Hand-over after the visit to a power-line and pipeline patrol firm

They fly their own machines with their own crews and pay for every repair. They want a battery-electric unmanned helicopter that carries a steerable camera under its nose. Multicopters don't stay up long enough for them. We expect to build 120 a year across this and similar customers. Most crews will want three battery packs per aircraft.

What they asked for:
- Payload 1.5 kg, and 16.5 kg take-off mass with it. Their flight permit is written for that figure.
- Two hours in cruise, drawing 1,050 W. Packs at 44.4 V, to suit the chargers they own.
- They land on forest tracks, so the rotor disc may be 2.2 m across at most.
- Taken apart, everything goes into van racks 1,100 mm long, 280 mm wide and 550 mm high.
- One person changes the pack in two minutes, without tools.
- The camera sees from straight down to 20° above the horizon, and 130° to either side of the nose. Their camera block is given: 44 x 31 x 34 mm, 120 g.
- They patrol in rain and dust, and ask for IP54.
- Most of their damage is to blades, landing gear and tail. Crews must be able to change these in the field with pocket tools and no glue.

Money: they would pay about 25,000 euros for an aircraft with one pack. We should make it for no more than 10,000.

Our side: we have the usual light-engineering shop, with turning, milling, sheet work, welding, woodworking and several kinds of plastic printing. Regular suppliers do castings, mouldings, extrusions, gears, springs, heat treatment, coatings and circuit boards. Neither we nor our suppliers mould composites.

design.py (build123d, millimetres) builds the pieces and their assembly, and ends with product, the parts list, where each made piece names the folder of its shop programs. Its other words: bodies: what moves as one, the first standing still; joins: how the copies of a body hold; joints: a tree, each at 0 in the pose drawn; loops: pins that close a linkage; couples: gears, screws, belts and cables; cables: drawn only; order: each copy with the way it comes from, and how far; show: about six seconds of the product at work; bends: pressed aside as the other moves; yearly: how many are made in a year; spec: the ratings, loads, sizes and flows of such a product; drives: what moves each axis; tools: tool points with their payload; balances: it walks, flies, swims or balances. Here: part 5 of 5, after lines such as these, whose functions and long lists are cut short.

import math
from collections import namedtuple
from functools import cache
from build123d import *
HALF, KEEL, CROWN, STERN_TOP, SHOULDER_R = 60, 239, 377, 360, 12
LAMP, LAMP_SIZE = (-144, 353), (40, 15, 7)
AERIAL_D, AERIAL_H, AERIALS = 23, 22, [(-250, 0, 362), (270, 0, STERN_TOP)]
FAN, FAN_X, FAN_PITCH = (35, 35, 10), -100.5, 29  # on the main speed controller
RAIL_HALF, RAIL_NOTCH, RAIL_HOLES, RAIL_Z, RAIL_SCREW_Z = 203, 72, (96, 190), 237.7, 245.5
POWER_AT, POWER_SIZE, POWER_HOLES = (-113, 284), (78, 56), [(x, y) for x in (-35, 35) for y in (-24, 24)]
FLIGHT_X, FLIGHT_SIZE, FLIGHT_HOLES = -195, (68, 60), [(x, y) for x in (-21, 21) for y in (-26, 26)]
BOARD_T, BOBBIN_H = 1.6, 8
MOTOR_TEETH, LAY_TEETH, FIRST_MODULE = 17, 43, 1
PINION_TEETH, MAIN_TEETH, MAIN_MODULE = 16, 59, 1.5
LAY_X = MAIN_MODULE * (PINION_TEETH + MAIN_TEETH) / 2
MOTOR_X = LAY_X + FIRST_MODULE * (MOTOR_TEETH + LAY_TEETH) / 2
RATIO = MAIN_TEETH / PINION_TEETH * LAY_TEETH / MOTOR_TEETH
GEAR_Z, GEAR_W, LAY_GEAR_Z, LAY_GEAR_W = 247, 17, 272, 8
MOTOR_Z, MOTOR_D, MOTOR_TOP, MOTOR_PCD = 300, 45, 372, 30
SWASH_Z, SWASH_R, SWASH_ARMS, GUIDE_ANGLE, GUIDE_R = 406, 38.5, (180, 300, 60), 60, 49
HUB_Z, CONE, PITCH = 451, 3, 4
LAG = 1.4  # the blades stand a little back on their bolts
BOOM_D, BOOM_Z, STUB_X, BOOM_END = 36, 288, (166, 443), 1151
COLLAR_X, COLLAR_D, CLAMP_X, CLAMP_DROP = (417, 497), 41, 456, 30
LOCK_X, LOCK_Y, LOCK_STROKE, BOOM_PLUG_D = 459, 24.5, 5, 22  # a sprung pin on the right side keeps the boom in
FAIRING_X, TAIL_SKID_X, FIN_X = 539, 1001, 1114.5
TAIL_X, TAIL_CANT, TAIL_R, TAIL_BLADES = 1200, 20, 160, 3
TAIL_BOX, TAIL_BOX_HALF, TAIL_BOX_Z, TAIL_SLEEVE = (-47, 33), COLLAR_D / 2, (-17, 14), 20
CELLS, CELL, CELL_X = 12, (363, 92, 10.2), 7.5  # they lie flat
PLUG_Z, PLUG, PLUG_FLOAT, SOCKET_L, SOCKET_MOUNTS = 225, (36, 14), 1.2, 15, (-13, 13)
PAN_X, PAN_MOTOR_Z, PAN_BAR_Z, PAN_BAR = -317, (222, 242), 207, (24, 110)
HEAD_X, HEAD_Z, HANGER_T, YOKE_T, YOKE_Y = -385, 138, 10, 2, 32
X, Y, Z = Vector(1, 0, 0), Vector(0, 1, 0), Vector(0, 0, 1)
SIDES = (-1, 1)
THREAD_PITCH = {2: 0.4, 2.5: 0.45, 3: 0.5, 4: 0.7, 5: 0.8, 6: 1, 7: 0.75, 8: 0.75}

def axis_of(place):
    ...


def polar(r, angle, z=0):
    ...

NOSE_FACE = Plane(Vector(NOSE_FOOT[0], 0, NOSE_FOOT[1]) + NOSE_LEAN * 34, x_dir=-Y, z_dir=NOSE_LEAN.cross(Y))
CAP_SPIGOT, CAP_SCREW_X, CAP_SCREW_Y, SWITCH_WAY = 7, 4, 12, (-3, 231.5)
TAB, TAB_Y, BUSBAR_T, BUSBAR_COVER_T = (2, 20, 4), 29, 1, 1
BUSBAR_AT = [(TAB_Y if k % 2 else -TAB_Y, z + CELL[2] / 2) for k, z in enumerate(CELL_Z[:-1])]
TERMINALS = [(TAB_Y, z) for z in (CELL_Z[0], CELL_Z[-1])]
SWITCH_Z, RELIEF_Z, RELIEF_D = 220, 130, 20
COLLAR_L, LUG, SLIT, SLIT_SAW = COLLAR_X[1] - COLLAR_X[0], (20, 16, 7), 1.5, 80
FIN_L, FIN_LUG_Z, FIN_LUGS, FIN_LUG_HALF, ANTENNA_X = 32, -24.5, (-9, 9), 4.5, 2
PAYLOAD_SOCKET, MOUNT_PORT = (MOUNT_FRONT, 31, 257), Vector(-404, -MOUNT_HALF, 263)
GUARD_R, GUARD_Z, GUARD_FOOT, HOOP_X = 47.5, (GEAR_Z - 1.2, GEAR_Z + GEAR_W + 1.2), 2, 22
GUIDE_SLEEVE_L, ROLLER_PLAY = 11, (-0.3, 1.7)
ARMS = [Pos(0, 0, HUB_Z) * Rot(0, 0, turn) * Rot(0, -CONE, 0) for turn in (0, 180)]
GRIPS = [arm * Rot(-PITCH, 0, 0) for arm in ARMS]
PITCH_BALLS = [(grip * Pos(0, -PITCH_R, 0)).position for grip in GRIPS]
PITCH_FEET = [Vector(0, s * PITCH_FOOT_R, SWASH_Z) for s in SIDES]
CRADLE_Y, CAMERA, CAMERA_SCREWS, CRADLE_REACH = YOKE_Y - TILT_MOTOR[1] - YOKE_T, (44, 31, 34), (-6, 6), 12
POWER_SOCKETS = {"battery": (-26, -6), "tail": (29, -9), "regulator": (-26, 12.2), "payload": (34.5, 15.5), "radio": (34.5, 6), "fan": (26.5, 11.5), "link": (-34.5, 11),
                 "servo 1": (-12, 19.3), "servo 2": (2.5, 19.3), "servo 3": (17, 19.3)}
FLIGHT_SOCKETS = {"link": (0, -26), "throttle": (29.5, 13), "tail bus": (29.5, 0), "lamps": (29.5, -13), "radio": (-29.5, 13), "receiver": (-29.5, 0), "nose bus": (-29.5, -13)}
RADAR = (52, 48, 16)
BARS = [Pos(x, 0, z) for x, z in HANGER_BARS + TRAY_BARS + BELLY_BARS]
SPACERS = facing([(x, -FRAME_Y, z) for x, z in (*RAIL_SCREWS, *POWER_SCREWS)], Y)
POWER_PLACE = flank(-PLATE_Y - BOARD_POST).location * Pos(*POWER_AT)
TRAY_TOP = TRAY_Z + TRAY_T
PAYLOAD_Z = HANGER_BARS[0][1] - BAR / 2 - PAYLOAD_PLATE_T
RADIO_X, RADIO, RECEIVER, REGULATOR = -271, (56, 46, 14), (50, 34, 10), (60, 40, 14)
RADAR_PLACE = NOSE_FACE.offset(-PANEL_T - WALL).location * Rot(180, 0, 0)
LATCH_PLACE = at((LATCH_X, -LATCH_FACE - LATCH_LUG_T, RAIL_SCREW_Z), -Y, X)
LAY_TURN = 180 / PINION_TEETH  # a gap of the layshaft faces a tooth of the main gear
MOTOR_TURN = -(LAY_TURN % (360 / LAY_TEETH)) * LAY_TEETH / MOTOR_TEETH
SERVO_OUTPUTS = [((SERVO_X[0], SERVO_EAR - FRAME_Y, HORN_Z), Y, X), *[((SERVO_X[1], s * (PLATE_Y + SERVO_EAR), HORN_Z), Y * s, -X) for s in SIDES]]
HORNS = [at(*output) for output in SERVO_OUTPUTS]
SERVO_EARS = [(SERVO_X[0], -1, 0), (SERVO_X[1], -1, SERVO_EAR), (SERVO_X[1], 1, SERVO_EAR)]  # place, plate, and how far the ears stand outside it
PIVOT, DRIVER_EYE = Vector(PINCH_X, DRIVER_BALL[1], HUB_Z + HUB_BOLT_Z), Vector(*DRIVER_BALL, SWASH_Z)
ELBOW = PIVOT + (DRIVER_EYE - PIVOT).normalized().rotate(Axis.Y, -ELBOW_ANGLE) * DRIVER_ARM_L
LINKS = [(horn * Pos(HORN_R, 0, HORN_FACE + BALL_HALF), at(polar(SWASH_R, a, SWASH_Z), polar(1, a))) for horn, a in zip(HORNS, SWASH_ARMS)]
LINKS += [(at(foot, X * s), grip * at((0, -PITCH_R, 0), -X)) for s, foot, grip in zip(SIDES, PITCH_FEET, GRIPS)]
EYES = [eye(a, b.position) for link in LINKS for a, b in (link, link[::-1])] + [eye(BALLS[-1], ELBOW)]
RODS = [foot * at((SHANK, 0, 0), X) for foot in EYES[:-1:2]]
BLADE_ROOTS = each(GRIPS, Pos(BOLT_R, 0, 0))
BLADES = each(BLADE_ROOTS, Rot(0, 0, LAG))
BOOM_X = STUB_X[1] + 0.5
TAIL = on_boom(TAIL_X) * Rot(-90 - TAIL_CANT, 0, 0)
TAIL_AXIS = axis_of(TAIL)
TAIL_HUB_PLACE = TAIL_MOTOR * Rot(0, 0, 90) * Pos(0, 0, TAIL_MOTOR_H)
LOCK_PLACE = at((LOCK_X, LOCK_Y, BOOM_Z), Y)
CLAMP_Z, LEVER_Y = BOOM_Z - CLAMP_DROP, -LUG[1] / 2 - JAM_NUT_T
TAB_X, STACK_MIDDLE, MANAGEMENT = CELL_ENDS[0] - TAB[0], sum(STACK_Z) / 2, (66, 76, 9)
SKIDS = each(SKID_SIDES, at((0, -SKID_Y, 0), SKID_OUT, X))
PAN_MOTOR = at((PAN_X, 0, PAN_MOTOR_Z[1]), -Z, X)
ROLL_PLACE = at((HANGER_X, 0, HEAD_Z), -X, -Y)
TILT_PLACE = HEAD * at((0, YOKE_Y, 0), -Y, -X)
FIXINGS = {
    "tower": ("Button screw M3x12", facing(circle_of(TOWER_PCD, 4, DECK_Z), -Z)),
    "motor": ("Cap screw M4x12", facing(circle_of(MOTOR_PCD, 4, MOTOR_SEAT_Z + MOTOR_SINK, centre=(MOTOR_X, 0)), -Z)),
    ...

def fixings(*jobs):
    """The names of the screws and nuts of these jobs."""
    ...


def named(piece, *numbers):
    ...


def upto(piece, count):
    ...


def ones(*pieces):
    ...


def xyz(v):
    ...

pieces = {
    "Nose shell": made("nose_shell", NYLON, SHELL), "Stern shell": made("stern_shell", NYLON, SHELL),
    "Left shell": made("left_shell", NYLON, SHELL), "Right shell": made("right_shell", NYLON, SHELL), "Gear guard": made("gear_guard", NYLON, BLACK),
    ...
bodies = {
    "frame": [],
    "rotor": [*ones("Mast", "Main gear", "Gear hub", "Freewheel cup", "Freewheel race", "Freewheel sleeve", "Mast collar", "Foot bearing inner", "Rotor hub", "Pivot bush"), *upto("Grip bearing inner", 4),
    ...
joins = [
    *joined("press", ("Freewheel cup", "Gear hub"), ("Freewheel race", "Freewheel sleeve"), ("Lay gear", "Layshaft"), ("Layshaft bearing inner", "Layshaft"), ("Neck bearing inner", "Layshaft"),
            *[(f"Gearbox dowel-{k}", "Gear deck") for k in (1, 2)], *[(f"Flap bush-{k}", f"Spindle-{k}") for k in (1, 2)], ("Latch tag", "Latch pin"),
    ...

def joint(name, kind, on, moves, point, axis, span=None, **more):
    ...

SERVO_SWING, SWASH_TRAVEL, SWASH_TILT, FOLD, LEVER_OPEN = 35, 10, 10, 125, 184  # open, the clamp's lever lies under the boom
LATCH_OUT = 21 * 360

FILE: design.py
joints = [
    joint("main rotor", "hinge", "frame", "rotor", (0, 0, HUB_Z), -Z),
    joint("layshaft", "hinge", "frame", "layshaft", (LAY_X, 0, LAY_GEAR_Z), -Z),
    joint("main motor", "hinge", "frame", "motor", (MOTOR_X, 0, MOTOR_Z), -Z),
    joint("tail rotor", "hinge", "tail", "tail rotor", TAIL_HUB_PLACE.position, TAIL_AXIS),
    *[joint(f"servo {k}", "hinge", "frame", f"horn {k}", point, Vector(horn).cross(Z), [-SERVO_SWING, SERVO_SWING]) for k, (point, _, horn) in enumerate(SERVO_OUTPUTS, 1)],
    joint("collective", "slide", "rotor", "swash ball", (0, 0, SWASH_Z), Z, [-SWASH_TRAVEL, SWASH_TRAVEL]),
    joint("cyclic", "ball", "swash ball", "upper ring", (0, 0, SWASH_Z), Z, [-SWASH_TILT, SWASH_TILT]),
    joint("swash bearing", "hinge", "upper ring", "lower ring", (0, 0, SWASH_Z), Z),
    joint("guide roller", "slide", "lower ring", "guide roller", polar(GUIDE_R, GUIDE_ANGLE, SWASH_Z), polar(1, GUIDE_ANGLE), list(ROLLER_PLAY)),
    *[joint(f"servo link {k}", "ball", f"horn {k}", f"servo link {k}", LINKS[k - 1][0].position, axis_of(RODS[k - 1]), {"tilt": [-40, 40], "lean": [-10, 10], "turn": [-10, 10]})
      for k in (1, 2, 3)],
    *[joint(f"pitch link {k}", "ball", "upper ring", f"pitch link {k}", PITCH_FEET[k - 1], axis_of(RODS[k + 2]), [-12, 12]) for k in (1, 2)],
    *[joint(f"blade pitch {k}", "hinge", "rotor", f"grip {k}", root.position, -Plane(root).x_dir, [-20, 20]) for k, root in enumerate(BLADE_ROOTS, 1)],
    *[joint(f"blade fold {k}", "hinge", f"grip {k}", f"blade {k}", root.position, axis_of(root), [-FOLD - LAG, FOLD - LAG], holds_by=[f"Root cheek-{2 * k - 1}", f"Blade grip-{k}"])
      for k, root in enumerate(BLADE_ROOTS, 1)],
    joint("driver", "hinge", "rotor", "driver arm", PIVOT, Y, [-28, 33]),
    joint("driver elbow", "hinge", "driver arm", "driver link", ELBOW, Y, [-60, 40]),
    joint("boom clamp", "screw", "frame", "lever", (CLAMP_X, -LUG[1] / 2, CLAMP_Z), -Y, [0, LEVER_OPEN], pitch=THREAD_PITCH[5], holds_by=[*fixings("jam nut"), "Boom collar-1"]),
    joint("boom lock", "slide", "frame", "lock pin", LOCK_PLACE.position, Y, [0, LOCK_STROKE], holds_by=ones("Boom lock pin", "Boom lock body")),
    joint("boom", "slide", "frame", "tail", (BOOM_X, 0, BOOM_Z), X, [0, COLLAR_X[1] - BOOM_X + 10], comes_out=True, after={"boom clamp": LEVER_OPEN, "boom lock": LOCK_STROKE},
          holds_by=["Boom collar-1", "Tail boom-1"]),
    joint("latch", "screw", "frame", "latch", LATCH_PLACE.position, -Y, [0, LATCH_OUT], pitch=THREAD_PITCH[4], comes_out=True, holds_by=["Latch pin-1", "Latch grommet-1"]),
    joint("battery", "slide", "frame", "battery", (0, 0, RAIL_Z), X, [0, 390], comes_out=True, after={"latch": LATCH_OUT}, holds_by=["Latch pin-1", "Battery left case-1"]),
    joint("pan", "hinge", "frame", "pod", PAN_MOTOR.position, Z, [-150, 150]),
    joint("roll", "hinge", "pod", "yoke", ROLL_PLACE.position, X, [-40, 40]),
    joint("tilt", "hinge", "yoke", "camera", TILT_PLACE.position, Y, [-90, 30]),
]

loops = [
    *[{"between": [f"servo link {k}", "lower ring"], "type": "ball", "at": xyz(LINKS[k - 1][1].position), "axis": xyz(Z)} for k in (1, 2, 3)],
    *[{"between": [f"pitch link {k}", f"grip {k}"], "type": "ball", "at": xyz(PITCH_BALLS[k - 1]), "axis": xyz(Z)} for k in (1, 2)],
    {"between": ["driver link", "upper ring"], "type": "ball", "at": xyz(DRIVER_EYE), "axis": xyz(Y)},
    {"between": ["frame", "guide roller"], "type": "slot", "at": xyz(polar(GUIDE_R, GUIDE_ANGLE, SWASH_Z)), "axis": xyz(polar(1, GUIDE_ANGLE)), "along": xyz(Z)},
]


def put(names, way=None, travel=40):
    names = [names] if isinstance(names, str) else names
    return {"put": [n if "-" in n or n[0] == "@" else f"{n}-1" for n in names], **({"from": xyz(way), "travel": travel} if way else {})}


def group(name, *steps):
    return {"group": name, "steps": list(steps)}


def fasten(*jobs, travel=40):
    """A step for each direction that the screws or nuts of these jobs come from."""
    steps = []
    for job in jobs:
        ways = {}
        for name, place in zip(fixings(job), FIXINGS[job][1]):
            ways.setdefault(tuple(xyz(axis_of(place))), []).append(name)
        steps += [put(names, way, travel) for way, names in ways.items()]
    return steps


def press_in(job, k, way, travel=20):
    return put([f"{job} bearing outer-{k}", f"{job} bearing inner-{k}"], way, travel)


def rod_end_in(k):
    return put([f"Rod end-{k}", f"Rod end ball-{k}"], -Plane(EYES[k - 1]).x_dir, 10)


def servo_in(k):
    inward = Y * -SERVO_EARS[k - 1][1]
    return [put([f"Servo case-{k}", f"Servo output-{k}"], axis_of(HORNS[k - 1])), put(named("Nut strip", 2 * k - 1, 2 * k), inward), *fasten(f"servo {k}"),
            put(f"Servo horn-{k}", axis_of(HORNS[k - 1]), 10), *fasten(f"horn {k}", travel=10), put(f"@servo link {k}", axis_of(HORNS[k - 1]), 20), *fasten(f"horn ball {k}", travel=15)]


def grip_on(k):
    out = Plane(ARMS[k - 1]).x_dir
    return [put(f"Spindle shim-{k}", out), put(f"@grip {k}", out), put(f"Thrust shim-{k}", out, 70), put([f"Thrust housing washer-{k}", f"Thrust shaft washer-{k}"], out, 70),
            put(f"Spindle washer-{k}", out, 70)]


order = [
    *[group(f"servo link {k}", put(f"Servo rod-{k}"), rod_end_in(2 * k - 1), rod_end_in(2 * k)) for k in (1, 2, 3)],

    *[group(f"pitch link {k}", put(f"Pitch rod-{k}"), rod_end_in(2 * k + 5), rod_end_in(2 * k + 6)) for k in (1, 2)],
    group("driver link", put("Driver knuckle"), rod_end_in(11)),
    group("layshaft", put("Layshaft"), press_in("Layshaft", 1, -Z)),
    group("motor", put(["Main motor stator", "Main motor rotor"]), put("Motor key", polar(1, MOTOR_TURN), 30), put("Motor pinion", -Z), *fasten("pinion"), put("Motor seat", -Z), *fasten("motor")),
    group("main gear", put("Gear hub"), put(["Freewheel cup", "Freewheel race"], -Z), put("Freewheel sleeve", Z), put("Main gear", -Z), *fasten("main gear")),
    group("lower block", put("Lower block"), press_in("Foot", 1, Z)),
    group("left side", put("Side plate-1"), *servo_in(1), *servo_in(2), put(upto("Shell post", 4), -Y), *fasten("left posts"), put("Servo regulator", Y)),
    group("left rail", put("Battery rail-1"), put("Latch boss", -Y), put("Rail buffer-1", -Z)),
    group("right rail", put("Battery rail-2"), put("Rail buffer-2", -Z)),
    group("controller", put("Main speed controller"), put("Fan", Y), *fasten("fan")),
    group("right side", put("Side plate-2"), *servo_in(3), put(named("Shell post", 7, 8, 9, 10), Y), *fasten("right posts")),
    group("socket", put("Plug carrier-1"), put("Boom socket", X)),
    group("stub", put("Boom stub"), put("Boom seat-2", -X, 100), put("Boom seat-1", -X), put("@socket", X)),
    group("tray", put("Avionics tray"), put(upto("Isolator", 4), Z), *fasten("bobbins"), put("Satellite receiver", -Z), put("Data link", Z)),
    group("deck cover", put("Deck cover"), put("Vent mesh-1", Y), put("Vent mesh-2", -Y)),
    group("top plate", put("Top plate"), put("Swash guide", Z), *fasten("guide")),
    group("upper ring", put("Upper swash ring"), put(["Swash ball race", "Swash ball"], Z), put("@driver link", Y), *fasten("driver ball")),
    group("swashplate", put("Lower swash ring"), press_in("Swash", 1, Z), put("@upper ring", Z)),
    *[group(f"grip {k}", put(f"Blade grip-{k}"), press_in("Grip", 2 * k - 1, -Plane(grip).x_dir), put(f"Bearing spacer-{k}", Plane(grip).x_dir, 90),
            press_in("Grip", 2 * k, Plane(grip).x_dir, 70), put(f"Pitch arm-{k}", -Plane(grip).y_dir), *fasten(f"pitch arm {k}")) for k, grip in enumerate(GRIPS, 1)],
    *[group(f"spindle {k}", put(f"Spindle-{k}"), put(f"Flap bush-{k}", Y, 15)) for k in (1, 2)],
    group("head", put("Rotor hub"), *[put(f"@spindle {k}", Plane(arm).x_dir) for k, arm in enumerate(ARMS, 1)], *fasten("flap pins", "flap washers", "flap nuts", "grease"),
          *[put(f"Damper-{k}", Plane(arm).x_dir, 50) for k, arm in enumerate(ARMS, 1)],
          *grip_on(1), *grip_on(2), *fasten("spindle ends", travel=70)),
    *[group(f"blade {k}", put(f"Main blade-{k}"), put(f"Blade weight-{k}", -Plane(BLADES[k - 1]).y_dir), put(f"Blade bush-{k}", axis_of(root)),
            put(f"Root cheek-{2 * k - 1}", axis_of(root)), put(f"Root cheek-{2 * k}", -axis_of(root)))
      for k, root in enumerate(BLADE_ROOTS, 1)],
    group("nose", put("Nose shell"), {"put": ones("Radar"), "path": [xyz(NOSE_FACE.z_dir * -10), xyz(X * 170)]}, put("Radar panel", NOSE_FACE.z_dir), *fasten("radar")),
    group("stern", put("Stern shell"), put("Side panel-1", -Y), put("Side panel-2", Y), put("Satellite aerial-2", Z), *fasten("aerial 2", travel=130)),
    group("hatch", put("Hatch"), put("Satellite aerial-1", Z), *fasten("aerial 1", travel=100)),
    group("floating socket", put("Battery socket"), put(named("Isolator", 9, 10), -X)),
    group("belly", put("Belly plate"), put("@floating socket", X), *fasten("battery socket", travel=70)),
    group("left shell", put("Left shell"), put("Red lens", -Y), put("Position lamp-1", Y, 15), put(named("Vent membrane", 1, 2), Y, 70), put("Seam seal", Z, 10)),
    group("right shell", put("Right shell"), put("Green lens", Y), put("Position lamp-2", -Y, 15), put(named("Vent membrane", 3, 4), -Y, 70)),
    group("plug", put("Plug carrier-2"), put("Boom plug", -X)),
    group("fairing", put("Compass fairing"), put("Compass", -Z)),
    group("fin", put("Fin"), put("Link antenna", -Z, 130)),
    group("grille", put("Tail grille"), put("Tail speed controller", TAIL_AXIS)),
    group("tail drive", put("Tail housing"), put("Tail cable bush", -X), put(["Tail motor stator", "Tail motor rotor"], TAIL_AXIS), *fasten("tail motor"), put("@grille", -TAIL_AXIS), *fasten("grille"),
          put("Tail hub", TAIL_AXIS), *fasten("tail hub"), put(upto("Tail blade", TAIL_BLADES), TAIL_AXIS), *fasten("tail blades")),
    group("tail", put("Tail boom"), put("@plug", -X), put("@fairing", Z), put("Tail leg", X, 180), put("Tail skid", -Z, 80), *fasten("leg key", "leg", "leg nuts"),
          put("@fin", X, 60), *fasten("fin", "fin nuts"), put("@tail drive", X, 200), *fasten("tail housing")),
    group("cells", put("Cell tray"), *[put(f"Cell-{k}", Z) for k in range(1, CELLS + 1)], put(upto("Busbar", CELLS - 1), -X), put("Busbar carrier", -X), put("Busbar cover", -X),
          put("Cell pad-1", -Y), put("Cell pad-2", Y), put(upto("Swelling pad", 2), Z)),
    group("front cap", put("Battery front cap"), put("Battery management unit", X), put("Battery plug", -X)),
    group("rear cap", put("Battery rear cap"), put("Pack switch", -X), put("Switch nut", X), put("Relief membrane", -X)),
    group("lever", put(fixings("clamp")), put("Clamp lever", Y), *fasten("jam nut")),
    group("latch", put("Latch pin"), put("Latch tag", Y, 50)),
    group("skids", put("Skid-1"), put(upto("Skid bracket", 2), axis_of(SKIDS[0])), *fasten("skid 1"), put("Skid-2", -axis_of(SKIDS[1])), *fasten("skid 2")),
    group("battery", put("Battery left case"), put(upto("Skid strap", 2), Y, 100), put("@cells", Y, 100), put("Battery right case", Y, 60), put("@skids", -Z),
          *fasten("brackets", travel=100), put("@front cap", -X), put("@rear cap", X), *fasten("caps")),
    group("mount", put("Gimbal mount"), put(["Pan motor stator", "Pan motor rotor"], -Z), *fasten("pan motor"), put("Gimbal controller", Z), put("Payload socket", -X),
          put("Pan bar", -Z), put("Pan cable bush", -Z), *fasten("pan bar"), put("Pan stop pin", -Z), put("Trim knob", -Y)),
    group("cradle", put(["Tilt motor stator", "Tilt motor rotor"]), put("Camera cradle", -Y), put("Tilt cable bush-2", -Y, 10), *fasten("cradle"), put("Camera", -Y), *fasten("camera"),
          put("Gimbal inertial sensor", -Z)),
    group("lid", put("Pod lid"), put("Video processor", -Z)),
    group("shell", put("Pod"), *[put(f"{place} window", Z, 100) for place in ("Floor", "Chin", "Pod")]),
    group("pod", put("Pod hanger"), put("Roll cable bush", X), put("Roll stop pin", X), put(["Roll motor stator", "Roll motor rotor"], -X), *fasten("roll motor"), put("Roll yoke", -X),
          put("Tilt cable bush-1", Y), *fasten("yoke", travel=60), put("Tilt stop post", -Y, 70), *fasten("tilt stop"),
          put("@cradle", -Y, 70), *fasten("tilt motor"), put("@lid", Z, 50), *fasten("lid"), put("@shell", -Z, 100), *fasten("pod")),

    put("Gear deck"), press_in("Mast", 1, -Z), press_in("Motor", 1, Z), press_in("Neck", 1, Z), put("Mast tower", Z), press_in("Mast", 2, Z), *fasten("tower"), put(upto("Gearbox dowel", 2), Z),
    put("@layshaft", -Z, 50), {"put": ones("Parallel key"), "path": [xyz(polar(4, LAY_TURN)), xyz(Z * 110)]}, put("Lay gear", Z, 110), put("Gear cover", Z, 100), *fasten("gear cover", travel=100),
    put("@main gear", -Z), put("Mast", Z, 140), *fasten("clutch", "clutch nut", travel=60), put("Mast collar", Z, 100), *fasten("mast collar", travel=120),
    put("@lower block", -Z), *fasten("posts"), put("@motor", Z, 120), *fasten("motor seat", travel=60),
    put("@left side", -Y, 80), *fasten("left plate"), put("@stub", Y, 80), put(upto("Cross bar", len(BARS)), Y, 80), *fasten("left bars"), put(named("Shell post", 5, 6), -Y),
    put([*upto("Frame spacer", len(SPACERS)), "Latch spacer"], Y, 80), put("@left rail", -Y), *fasten("left rails"), put(upto("Board post", 4), -Y),
    put("@right side", Y, 80), *fasten("right plate"), put(named("Shell post", 11, 12), Y), put("@right rail", Y), *fasten("right rails", "latch spacer"),
    put("Gear guard-1", Y), put("Gear guard-2", -Y), *fasten("guards"),
    put("Power board", -Y), *fasten("power board"), put("@controller", Y), *fasten("controller"), put("@tray", Z, 60), *fasten("tray"), put("Flight board", Z), *fasten("flight board"),
    put("Payload plate", -Z, 50), *fasten("payload plate", travel=60),
    put("@deck cover", Z, 200), *fasten("deck cover"), put("@top plate", Z, 100), *fasten("top plate", travel=100), put("@swashplate", Z, 90), *fasten("swash balls"),
    put("Guide sleeve", polar(1, GUIDE_ANGLE)), put("Guide roller", polar(1, GUIDE_ANGLE)), *fasten("guide pin"), put("@head", Z), *fasten("hub", "hub nut", "pinch"),
    put("Driver arm", Y, 12), put(upto("Pivot bush", 2), Y, 12), *fasten("driver"), *fasten("elbow", travel=18), put("@pitch link 1", -Y), put("@pitch link 2", Y), *fasten("ring balls", "pitch ball 1", "pitch ball 2", travel=16),
    put("Nose side post-1", -Y), put("Nose side post-2", Y), put("Nose top post", Z),
    put("@nose", -X, 130), *fasten("nose", "nose top"), put("@stern", X, 380), *fasten("stern"), put("Latch grommet", -Y), put("@belly", -Z), *fasten("belly"),
    put("@left shell", -Y, 70), put("@right shell", Y, 70), *fasten("waist"), put("@hatch", Z - X, 150), *fasten("hatch"),
    put(named("Isolator", 5, 6, 7, 8), -Z, 60), put("@mount", -Z, 60), *fasten("mount", travel=80), put(upto("Payload catch", 2), -Z, 60), put("Pan stop arm", -Z, 50), *fasten("stop arm", travel=50),
    {"put": ["@pod"], "path": [xyz(X * -5), xyz(Z * -60)]}, *fasten("hanger", travel=130),
    put("Boom collar", X), *fasten("collar"), put("@lever", -Y), put("@tail", X, 70), put(["Boom lock body", "Boom lock pin"], Y),
    put("@battery", X, 560), put("@latch", -Y, 60),
    *[step for k, root in enumerate(BLADE_ROOTS, 1) for step in (put(f"@blade {k}", Plane(root).x_dir), *fasten(f"blade {k}", f"blade nut {k}"))],
]


def cable(d, *points, finish="black rubber"):
    """Through points on the frame; a body's name among them says that the next ones lie on that body."""
    body, way = "frame", []
    for p in points:
        body, way = (p, way) if isinstance(p, str) else (body, way + [(body, Vector(p))])
    steps = [(b[1] - a[1]).normalized() for a, b in zip(way, way[1:])]
    heading = [(a + b).normalized() for a, b in zip(steps[:1] + steps, steps + steps[-1:])]
    return {"d": d, "finish": finish, "through": [[on, xyz(p), xyz(h)] for (on, p), h in zip(way, heading)]}


def power_at(job, high, along=0, up=0):
    x, y = POWER_SOCKETS[job]
    return (POWER_PLACE * Pos(x + along, y + up, BOARD_T + high)).position


def flight_at(job):
    return Vector(*FLIGHT_SOCKETS[job]) + (FLIGHT_X, 0, TRAY_TOP + BOBBIN_H + BOARD_T + 4)


def in_tail(*point):
    return (TAIL * Pos(*point)).position


RED_LEAD, AMBER_LEAD = "red rubber", "#c98a1b rubber"
SOCKET_X, PLUG_X = STUB_X[1] - 14, BOOM_X + 12

# Supply rails
#   44.4 V, 100 A: twelve cells through the management unit (fuse, thermistor, cut-off by the pack switch, which stops all drives) and the blade plug to the socket's harness
#       main speed controller, 80 A, on 10 AWG and an XT90 plug: main motor, 50 A rated and 75 A at its peak, on three 12 AWG phases
#       power board, 18 A at its peak, on 14 AWG and an XT30 plug
#           tail speed controller, 20 A, on 16 AWG through the boom's plug: tail motor, 12 A at its peak
#   7.4 V, 25 A, from the servo regulator, which plugs into the power board: three servos, 8 A each when stalled, on latched Micro-Fit plugs
#   7.9 V, 1 A, from the power board, with the servo rail behind a diode as its reserve: the flight board, which makes 5 V for receiver, compass and lamps, and 3.3 V for itself
#   12 V, 4 A, from the power board: fan, data link, radar, and the gimbal controller, which drives the pan, roll and tilt motors, reads their encoders
#       and the inertial sensor on the camera, and feeds camera and video processor
# Signals from the flight board: three servo pulses over the link to the power board, the main throttle, serial lines to data link and receiver,
#   the nose bus (CAN) to radar, gimbal controller and battery, and the tail bus (CAN and 5 V for the compass, and the tail throttle) on five of the boom plug's six pins
cables = [
    cable(4.5, "battery", (TAB_X, *TERMINALS[1]), (-183, 28, 212), (-190, 23, 207), (-195, 16, 205), (-197, 10, 210), (-197, 9, PLUG_Z - PLUG[1] / 2), finish=RED_LEAD),
    cable(4.5, "battery", (TAB_X, *TERMINALS[0]), (-184, 28.5, 103), (-192, 26, 108), (-197, 24, STACK_MIDDLE - MANAGEMENT[1] / 2)),
    cable(4.5, "battery", (-197, -9, STACK_MIDDLE + MANAGEMENT[1] / 2), (-197, -9, PLUG_Z - PLUG[1] / 2)),
    *[cable(1.5, "battery", (TAB_X - BUSBAR_T, y, z), (-182, y, z), (-194, 0.7 * y, 0.7 * z + 0.3 * STACK_MIDDLE), finish="white rubber") for y, z in BUSBAR_AT],
    cable(2, "battery", (-196, -24, STACK_MIDDLE + MANAGEMENT[1] / 2), (-192, -22, 208), (-188, -12, 220), (-183, -4, 228), *[(x, *SWITCH_WAY) for x in (-172, -120, 104, 176)], (188, -3, 230),
          (194, -2, 225), (197, 0, 221), (201, 0, SWITCH_Z)),
    cable(5, (-214, 7, 232), (-214, 7, 248), (-208, 13, 264), (-197, 24, 271), (-180, 29, 272), (-152, 29, 272), finish=RED_LEAD),
    cable(5, (-214, -7, 232), (-214, -7, 250), (-213, 0, 268), (-209, 16, 277), (-198, 27, 281), (-180, 29, 283), (-152, 29, 283)),
    cable(4.5, (-211, 0, 232), (-210, -1, 248), (-206, -10, 262), (-196, -25, 272), (-176, -31, 275), power_at("battery", 2.6, -13, -2.5), finish=RED_LEAD),
    cable(5, power_at("regulator", 5, 2.9, 14), (-136, -32, 320), (-136, -23, 328), (-136, -14, 321), (-136, -13, POWER_AT[1] + REGULATOR[1] / 2), finish=RED_LEAD),
    cable(1.5, power_at("fan", 4), (-88, -40, 300), (-97, -41, 314), (-100, -30, 333), (-100, 0, 337), (-100, 34, 332), (-100, 47, 314), (FAN_X, 49.5, POWER_AT[1] + FAN[1] / 2)),
    *[cable(3.5, (-83, 30, 270 + k), (-HOOP_X - 8, 35, 268.5 + k), (HOOP_X + 8, 35, 268.5 + k), (56 - k, 38, 269 + k), (78 - k, 41, 281 + k / 2),
             (88 - k, 36, 297), polar(MOTOR_D / 2, 80 + 2.5 * k, MOTOR_Z + 4) + X * MOTOR_X, finish=AMBER_LEAD)
      for k in (0, 4, 8)],
    cable(4, power_at("tail", 2.6, 14, -2.5), (-55, -33, 272), (-HOOP_X - 8, -35, 270), (HOOP_X + 8, -35, 270), (100, -32, 272),
          (130, -28, 280), (148, -16, 286), (168, -5, BOOM_Z), (200, -4, BOOM_Z), (SOCKET_X, -3, BOOM_Z)),
    cable(4, "tail", (PLUG_X, 0, BOOM_Z - 3), (600, 0, BOOM_Z - 8), (1100, 0, BOOM_Z - 6), in_tail(-48, 0, -2), in_tail(-36, 0, -5), in_tail(-26, 0, -11)),
    cable(1.5, "tail", (PLUG_X, -5, BOOM_Z), (600, -6, BOOM_Z - 4), (1100, -5, BOOM_Z - 3), in_tail(-48, 4, 1), in_tail(-36, 5, -4), in_tail(-26, 6, -10), finish="white rubber"),
    cable(4, "tail", in_tail(-17, 0, TAIL_BOX_Z[0] + 9), in_tail(-17, 0, TAIL_BOX_Z[1]), finish=AMBER_LEAD),
    cable(2, "tail", (PLUG_X, 0, BOOM_Z + 4), (FAIRING_X - 16, 0, BOOM_Z + 4), (FAIRING_X - 4, 0, BOOM_Z + 8), (FAIRING_X, 0, BOOM_Z + 17), (FAIRING_X, 0, BOOM_Z + 22)),
    cable(2, "tail", (PLUG_X, 4, BOOM_Z), (FIN_X - 16, 0, BOOM_Z + 2), (FIN_X - 2, 0, BOOM_Z + 7), (FIN_X + ANTENNA_X, 0, BOOM_Z + 16), (FIN_X + ANTENNA_X, 0, BOOM_Z + 21)),
    cable(2.5, power_at("servo 1", 2.4, 3, 8.7), (-120, -32, 321), (-108, -38, 326), (-85, -36, 326), (-66.5, -30, 322)),
    cable(2.5, power_at("servo 2", 2.4, 3, 8.7), (-105, -34, 319), (-92, -42, 319), (-56, -43, 316), (-20, -34, 318), (-2, -21, 318), (12, -14, 318), (27.25, -11, 318)),
    cable(2.5, power_at("servo 3", 2.4, 3, 8.7), (-93, -30, 321), (-92, -22, 327), (-86, -6, 326), (-60, 10, 322), (0, 15, 319), (27.25, 11, 318)),
    cable(3, power_at("link", 4), (-149, -39, 300), (-156, -40, 314), (-170, -36, 323), (-184, -29, 320), flight_at("link")),
    cable(2, flight_at("throttle"), (-163, 18, 319), (-158, 29, 318), (-152, 32, 304), (-143, 32, 296)),
    cable(3, flight_at("tail bus"), (-156, 6, 321), (-130, 22, 326), (-90, 32, 322), (-20, 42, 318), (20, 46, 318), (60, 40, 316), (115, 30, 308), (142, 20, 297), (168, 6, 292), (200, 4, 292), (SOCKET_X, 3, 291)),
    *[cable(2, flight_at("lamps"), (-163, -13 + 4 * s, 324), (-152, s * 28, 346), (LAMP[0], s * 46, LAMP[1]), (LAMP[0], s * (HALF - 5), LAMP[1])) for s in SIDES],
    cable(2, flight_at("radio"), (-233, 13, 313), (-243, 13, 307)),
    cable(2, flight_at("receiver"), (-231, 0, 307.5), (-235.5, 0, 301), (-238.5, 0, 294), (-246, 0, 289)),
    cable(2, flight_at("nose bus"), (-232, -14, 318), (-260, -16, 322), (-380, -14, 318), (RADAR_PLACE * Pos(10, 0, RADAR[2])).position),
    cable(2, flight_at("nose bus"), (-228, -20, 315), (-234, -32, 308), (-238, -33, 285), (-246, -22, 270), (-244, -6, 262), (-226, 0, 252), (-216, 0, 240), (-215, 0, 232)),
    cable(2, flight_at("nose bus"), (-232, -11, 319), (-262, -10, 323), (-300, -6, 320), (-313, -4, 308), (-315, -3, 294), (-315, -3, 278), (-325, -5, 264), (-353, -9, 258)),
    cable(2.5, power_at("radio", 7, up=-1.25), (-86, -44, 290), (-110, -47, 298), (-170, -47, 301), (-230, -42, 302), (-255, -33, 303), (-265, -RADIO[1] / 2, 303)),
    cable(2.5, (RADIO_X - RADIO[0] / 2, 12, 304), (-380, 14, 310), (RADAR_PLACE * Pos(-10, 0, RADAR[2])).position),
    cable(2, (RADIO_X + RADIO[0] / 2, 19, 306), (-236, 21, 313), (-215, 24, 324), (-130, 28, 331), (-20, 44, 322), (20, 46.5, 322), (60, 43, 321), (115, 32, 313), (144, 21, 301), (168, 3, 297),
          (200, 0, 296), (SOCKET_X, 0, 293)),
    cable(2, (-246, 10, 289), (-239, 10, 292), (-236, 9, 300), (-239, 6, 325), (-248, 1, 345), Vector(AERIALS[0]) - Z * 6),
    cable(2, (-262, 12, 285), (-258, 16, 275), (-250, 26, 271), (-225, 42, 274), (-160, 46, 270), (-130, 48, 262), (-80, 48, 261), (-55, 47, 272), (-30, 47, 282),
          (60, 46, 284), (150, 36, 305), (235, 22, 328), (264, 4, 342), Vector(AERIALS[1]) - Z * 6),
    cable(3, power_at("payload", 7, up=-1.25), (-87, -44, 297), (-110, -46.5, 303), (-170, -46, 306), (-290, -36, 308), (-312, -24, 312), (-320, -8, 304), (-319, -2, 288), (-319, 0, 277), (-328, 0, 264), (-353, 0, 258)),
    cable(2, (RADIO_X - RADIO[0] / 2, 3, 305), (-310, 3, 303), (-315.5, 3, 294), (-316, 3, 278), (-326, 5, 264), (-353, 6, 258)),
    cable(2, Vector(PAYLOAD_SOCKET) + X * 3, (-402, 27, 257), (-396, 21, 258), (-383, 13, 258)),
    cable(2, (-353, -5, 257), (-340, -2, 257), (PAN_X - 15.5, 0, 251), (PAN_X - 15, 0, PAN_MOTOR_Z[1])),
    cable(2.5, (-353, 3, 256), (-330, 3, 259), (PAN_X - 3, 1, 255), (PAN_X, 0, 245), "pod", (PAN_X, 0, 199), (PAN_X + 3, 0, 191), (-306, 0, 187)),
    cable(1.5, "pod", (-306, 4, 185), (-322, 2, 180), (-336, 2, 175), (-341.5, 4, 169), (-342, 7, HEAD_Z + 16)),
    cable(0.6, "pod", (-306, -4, 185), (-316, -2, 168), (-321, 0, 144), (-329, 0, HEAD_Z), "yoke", (-353, 0, HEAD_Z), (-355.7, 2, 140), (-356, 9, 143), (-357, 22, 147), (-363, 30, 152), (-372, 36.5, 151),
          (-382, 38, 141), (HEAD_X, YOKE_Y + YOKE_T, HEAD_Z), "camera", (HEAD_X, CRADLE_Y + YOKE_T, HEAD_Z), (HEAD_X, CAMERA[1] / 2, HEAD_Z), finish=AMBER_LEAD),
    cable(0.6, "pod", (-306, -8, 185), (-318, -4, 168), (-322, -1, 143), (-329, -1, HEAD_Z - 1), "yoke", (-353, -1, HEAD_Z - 1), (-355.7, 2, 135), (-356, 9, 133), (-358, 22, 131), (-365, 29, 129),
          (-373.5, 29, 130), finish=AMBER_LEAD),
    cable(0.6, "camera", (-380, 7, 119.5), (-380, 14, 119), (-380, 16.2, 123), (-380.5, 16.2, 133), (-383, CAMERA[1] / 2, 137), finish=AMBER_LEAD),
]

MAST_TORQUE = [round(0.96 * RATIO * motor, 1) for motor in (1.5, 2.2)]  # N m, from the motor's at 50 A and at 75 A; a hover takes 10
SWEEP = 1440
show = [{"move": {"servo 1": 14, "servo 2": 14, "servo 3": 14, "pan": -60, "tilt": -45}, "seconds": 1},
        {"move": {"main rotor": SWEEP / 4, "tail rotor": SWEEP, "pan": 40, "roll": 20}, "seconds": 1.5, "steady": True},
        {"move": {"main rotor": SWEEP / 2, "tail rotor": 2 * SWEEP, "servo 1": -6, "servo 2": 16, "servo 3": 16, "pan": 100, "roll": -20, "tilt": -80}, "seconds": 1.5, "steady": True},
        {"move": {"main rotor": SWEEP * 3 / 4, "tail rotor": 3 * SWEEP, "servo 1": 0, "servo 2": 0, "servo 3": 0, "pan": 0, "roll": 0, "tilt": 0}, "seconds": 2, "steady": True}]

product = {
    "name": "Unmanned electric helicopter",
    "yearly": 120,
    "pieces": pieces,
    "bodies": bodies,
    "joins": joins,
    "joints": joints,
    "loops": loops,
    "bends": [[f"Rail buffer-{k}", "Battery front cap-1"] for k in (1, 2)],
    "couples": [{"follows": "layshaft", "drive": "main rotor", "ratio": -MAIN_TEETH / PINION_TEETH, "between": ["Layshaft-1", "Main gear-1"]},
                {"follows": "main motor", "drive": "layshaft", "ratio": -LAY_TEETH / MOTOR_TEETH, "between": ["Motor pinion-1", "Lay gear-1"]}],
    "drives": [{"joint": "main rotor", "by": ones("Main motor stator", "Main motor rotor"), "rated": MAST_TORQUE[0], "peak": MAST_TORQUE[1], "speed": 1250 * 6},
               {"joint": "tail rotor", "by": ones("Tail motor stator", "Tail motor rotor"), "rated": 0.3, "peak": 0.6, "speed": 6000 * 6},
               *[{"joint": f"servo {k}", "by": [f"Servo case-{k}", f"Servo output-{k}"], "rated": 1.2, "peak": 3.5, "speed": 750} for k in (1, 2, 3)],
               *[{"joint": axis, "by": ones(f"{axis.title()} motor stator", f"{axis.title()} motor rotor"), "rated": rated, "peak": 2 * rated, "speed": 90}
                 for axis, rated in (("pan", 0.12), ("roll", 0.05), ("tilt", 0.03))]],
    # The pod is the payload here, and weighs 0.7 kg of the 1.5 that the plate carries
    "tools": [{"on": "Payload plate-1", "at": [-374, 0, PAYLOAD_Z], "payload_kg": 1.5}],
    "balances": True,
    "cables": cables,
    "order": order,
    "show": show,
    # Here rain can enter by deck and fan slots and leaves at the keel; gear case, roof seam and side vents are closed, and the boards varnished
    "spec": {"size": [None, 247, None], "grams": 16500, "volts": 44.4, "watts": 1050, "run_hours": 2},  # take-off mass with the full payload; power in cruise
}
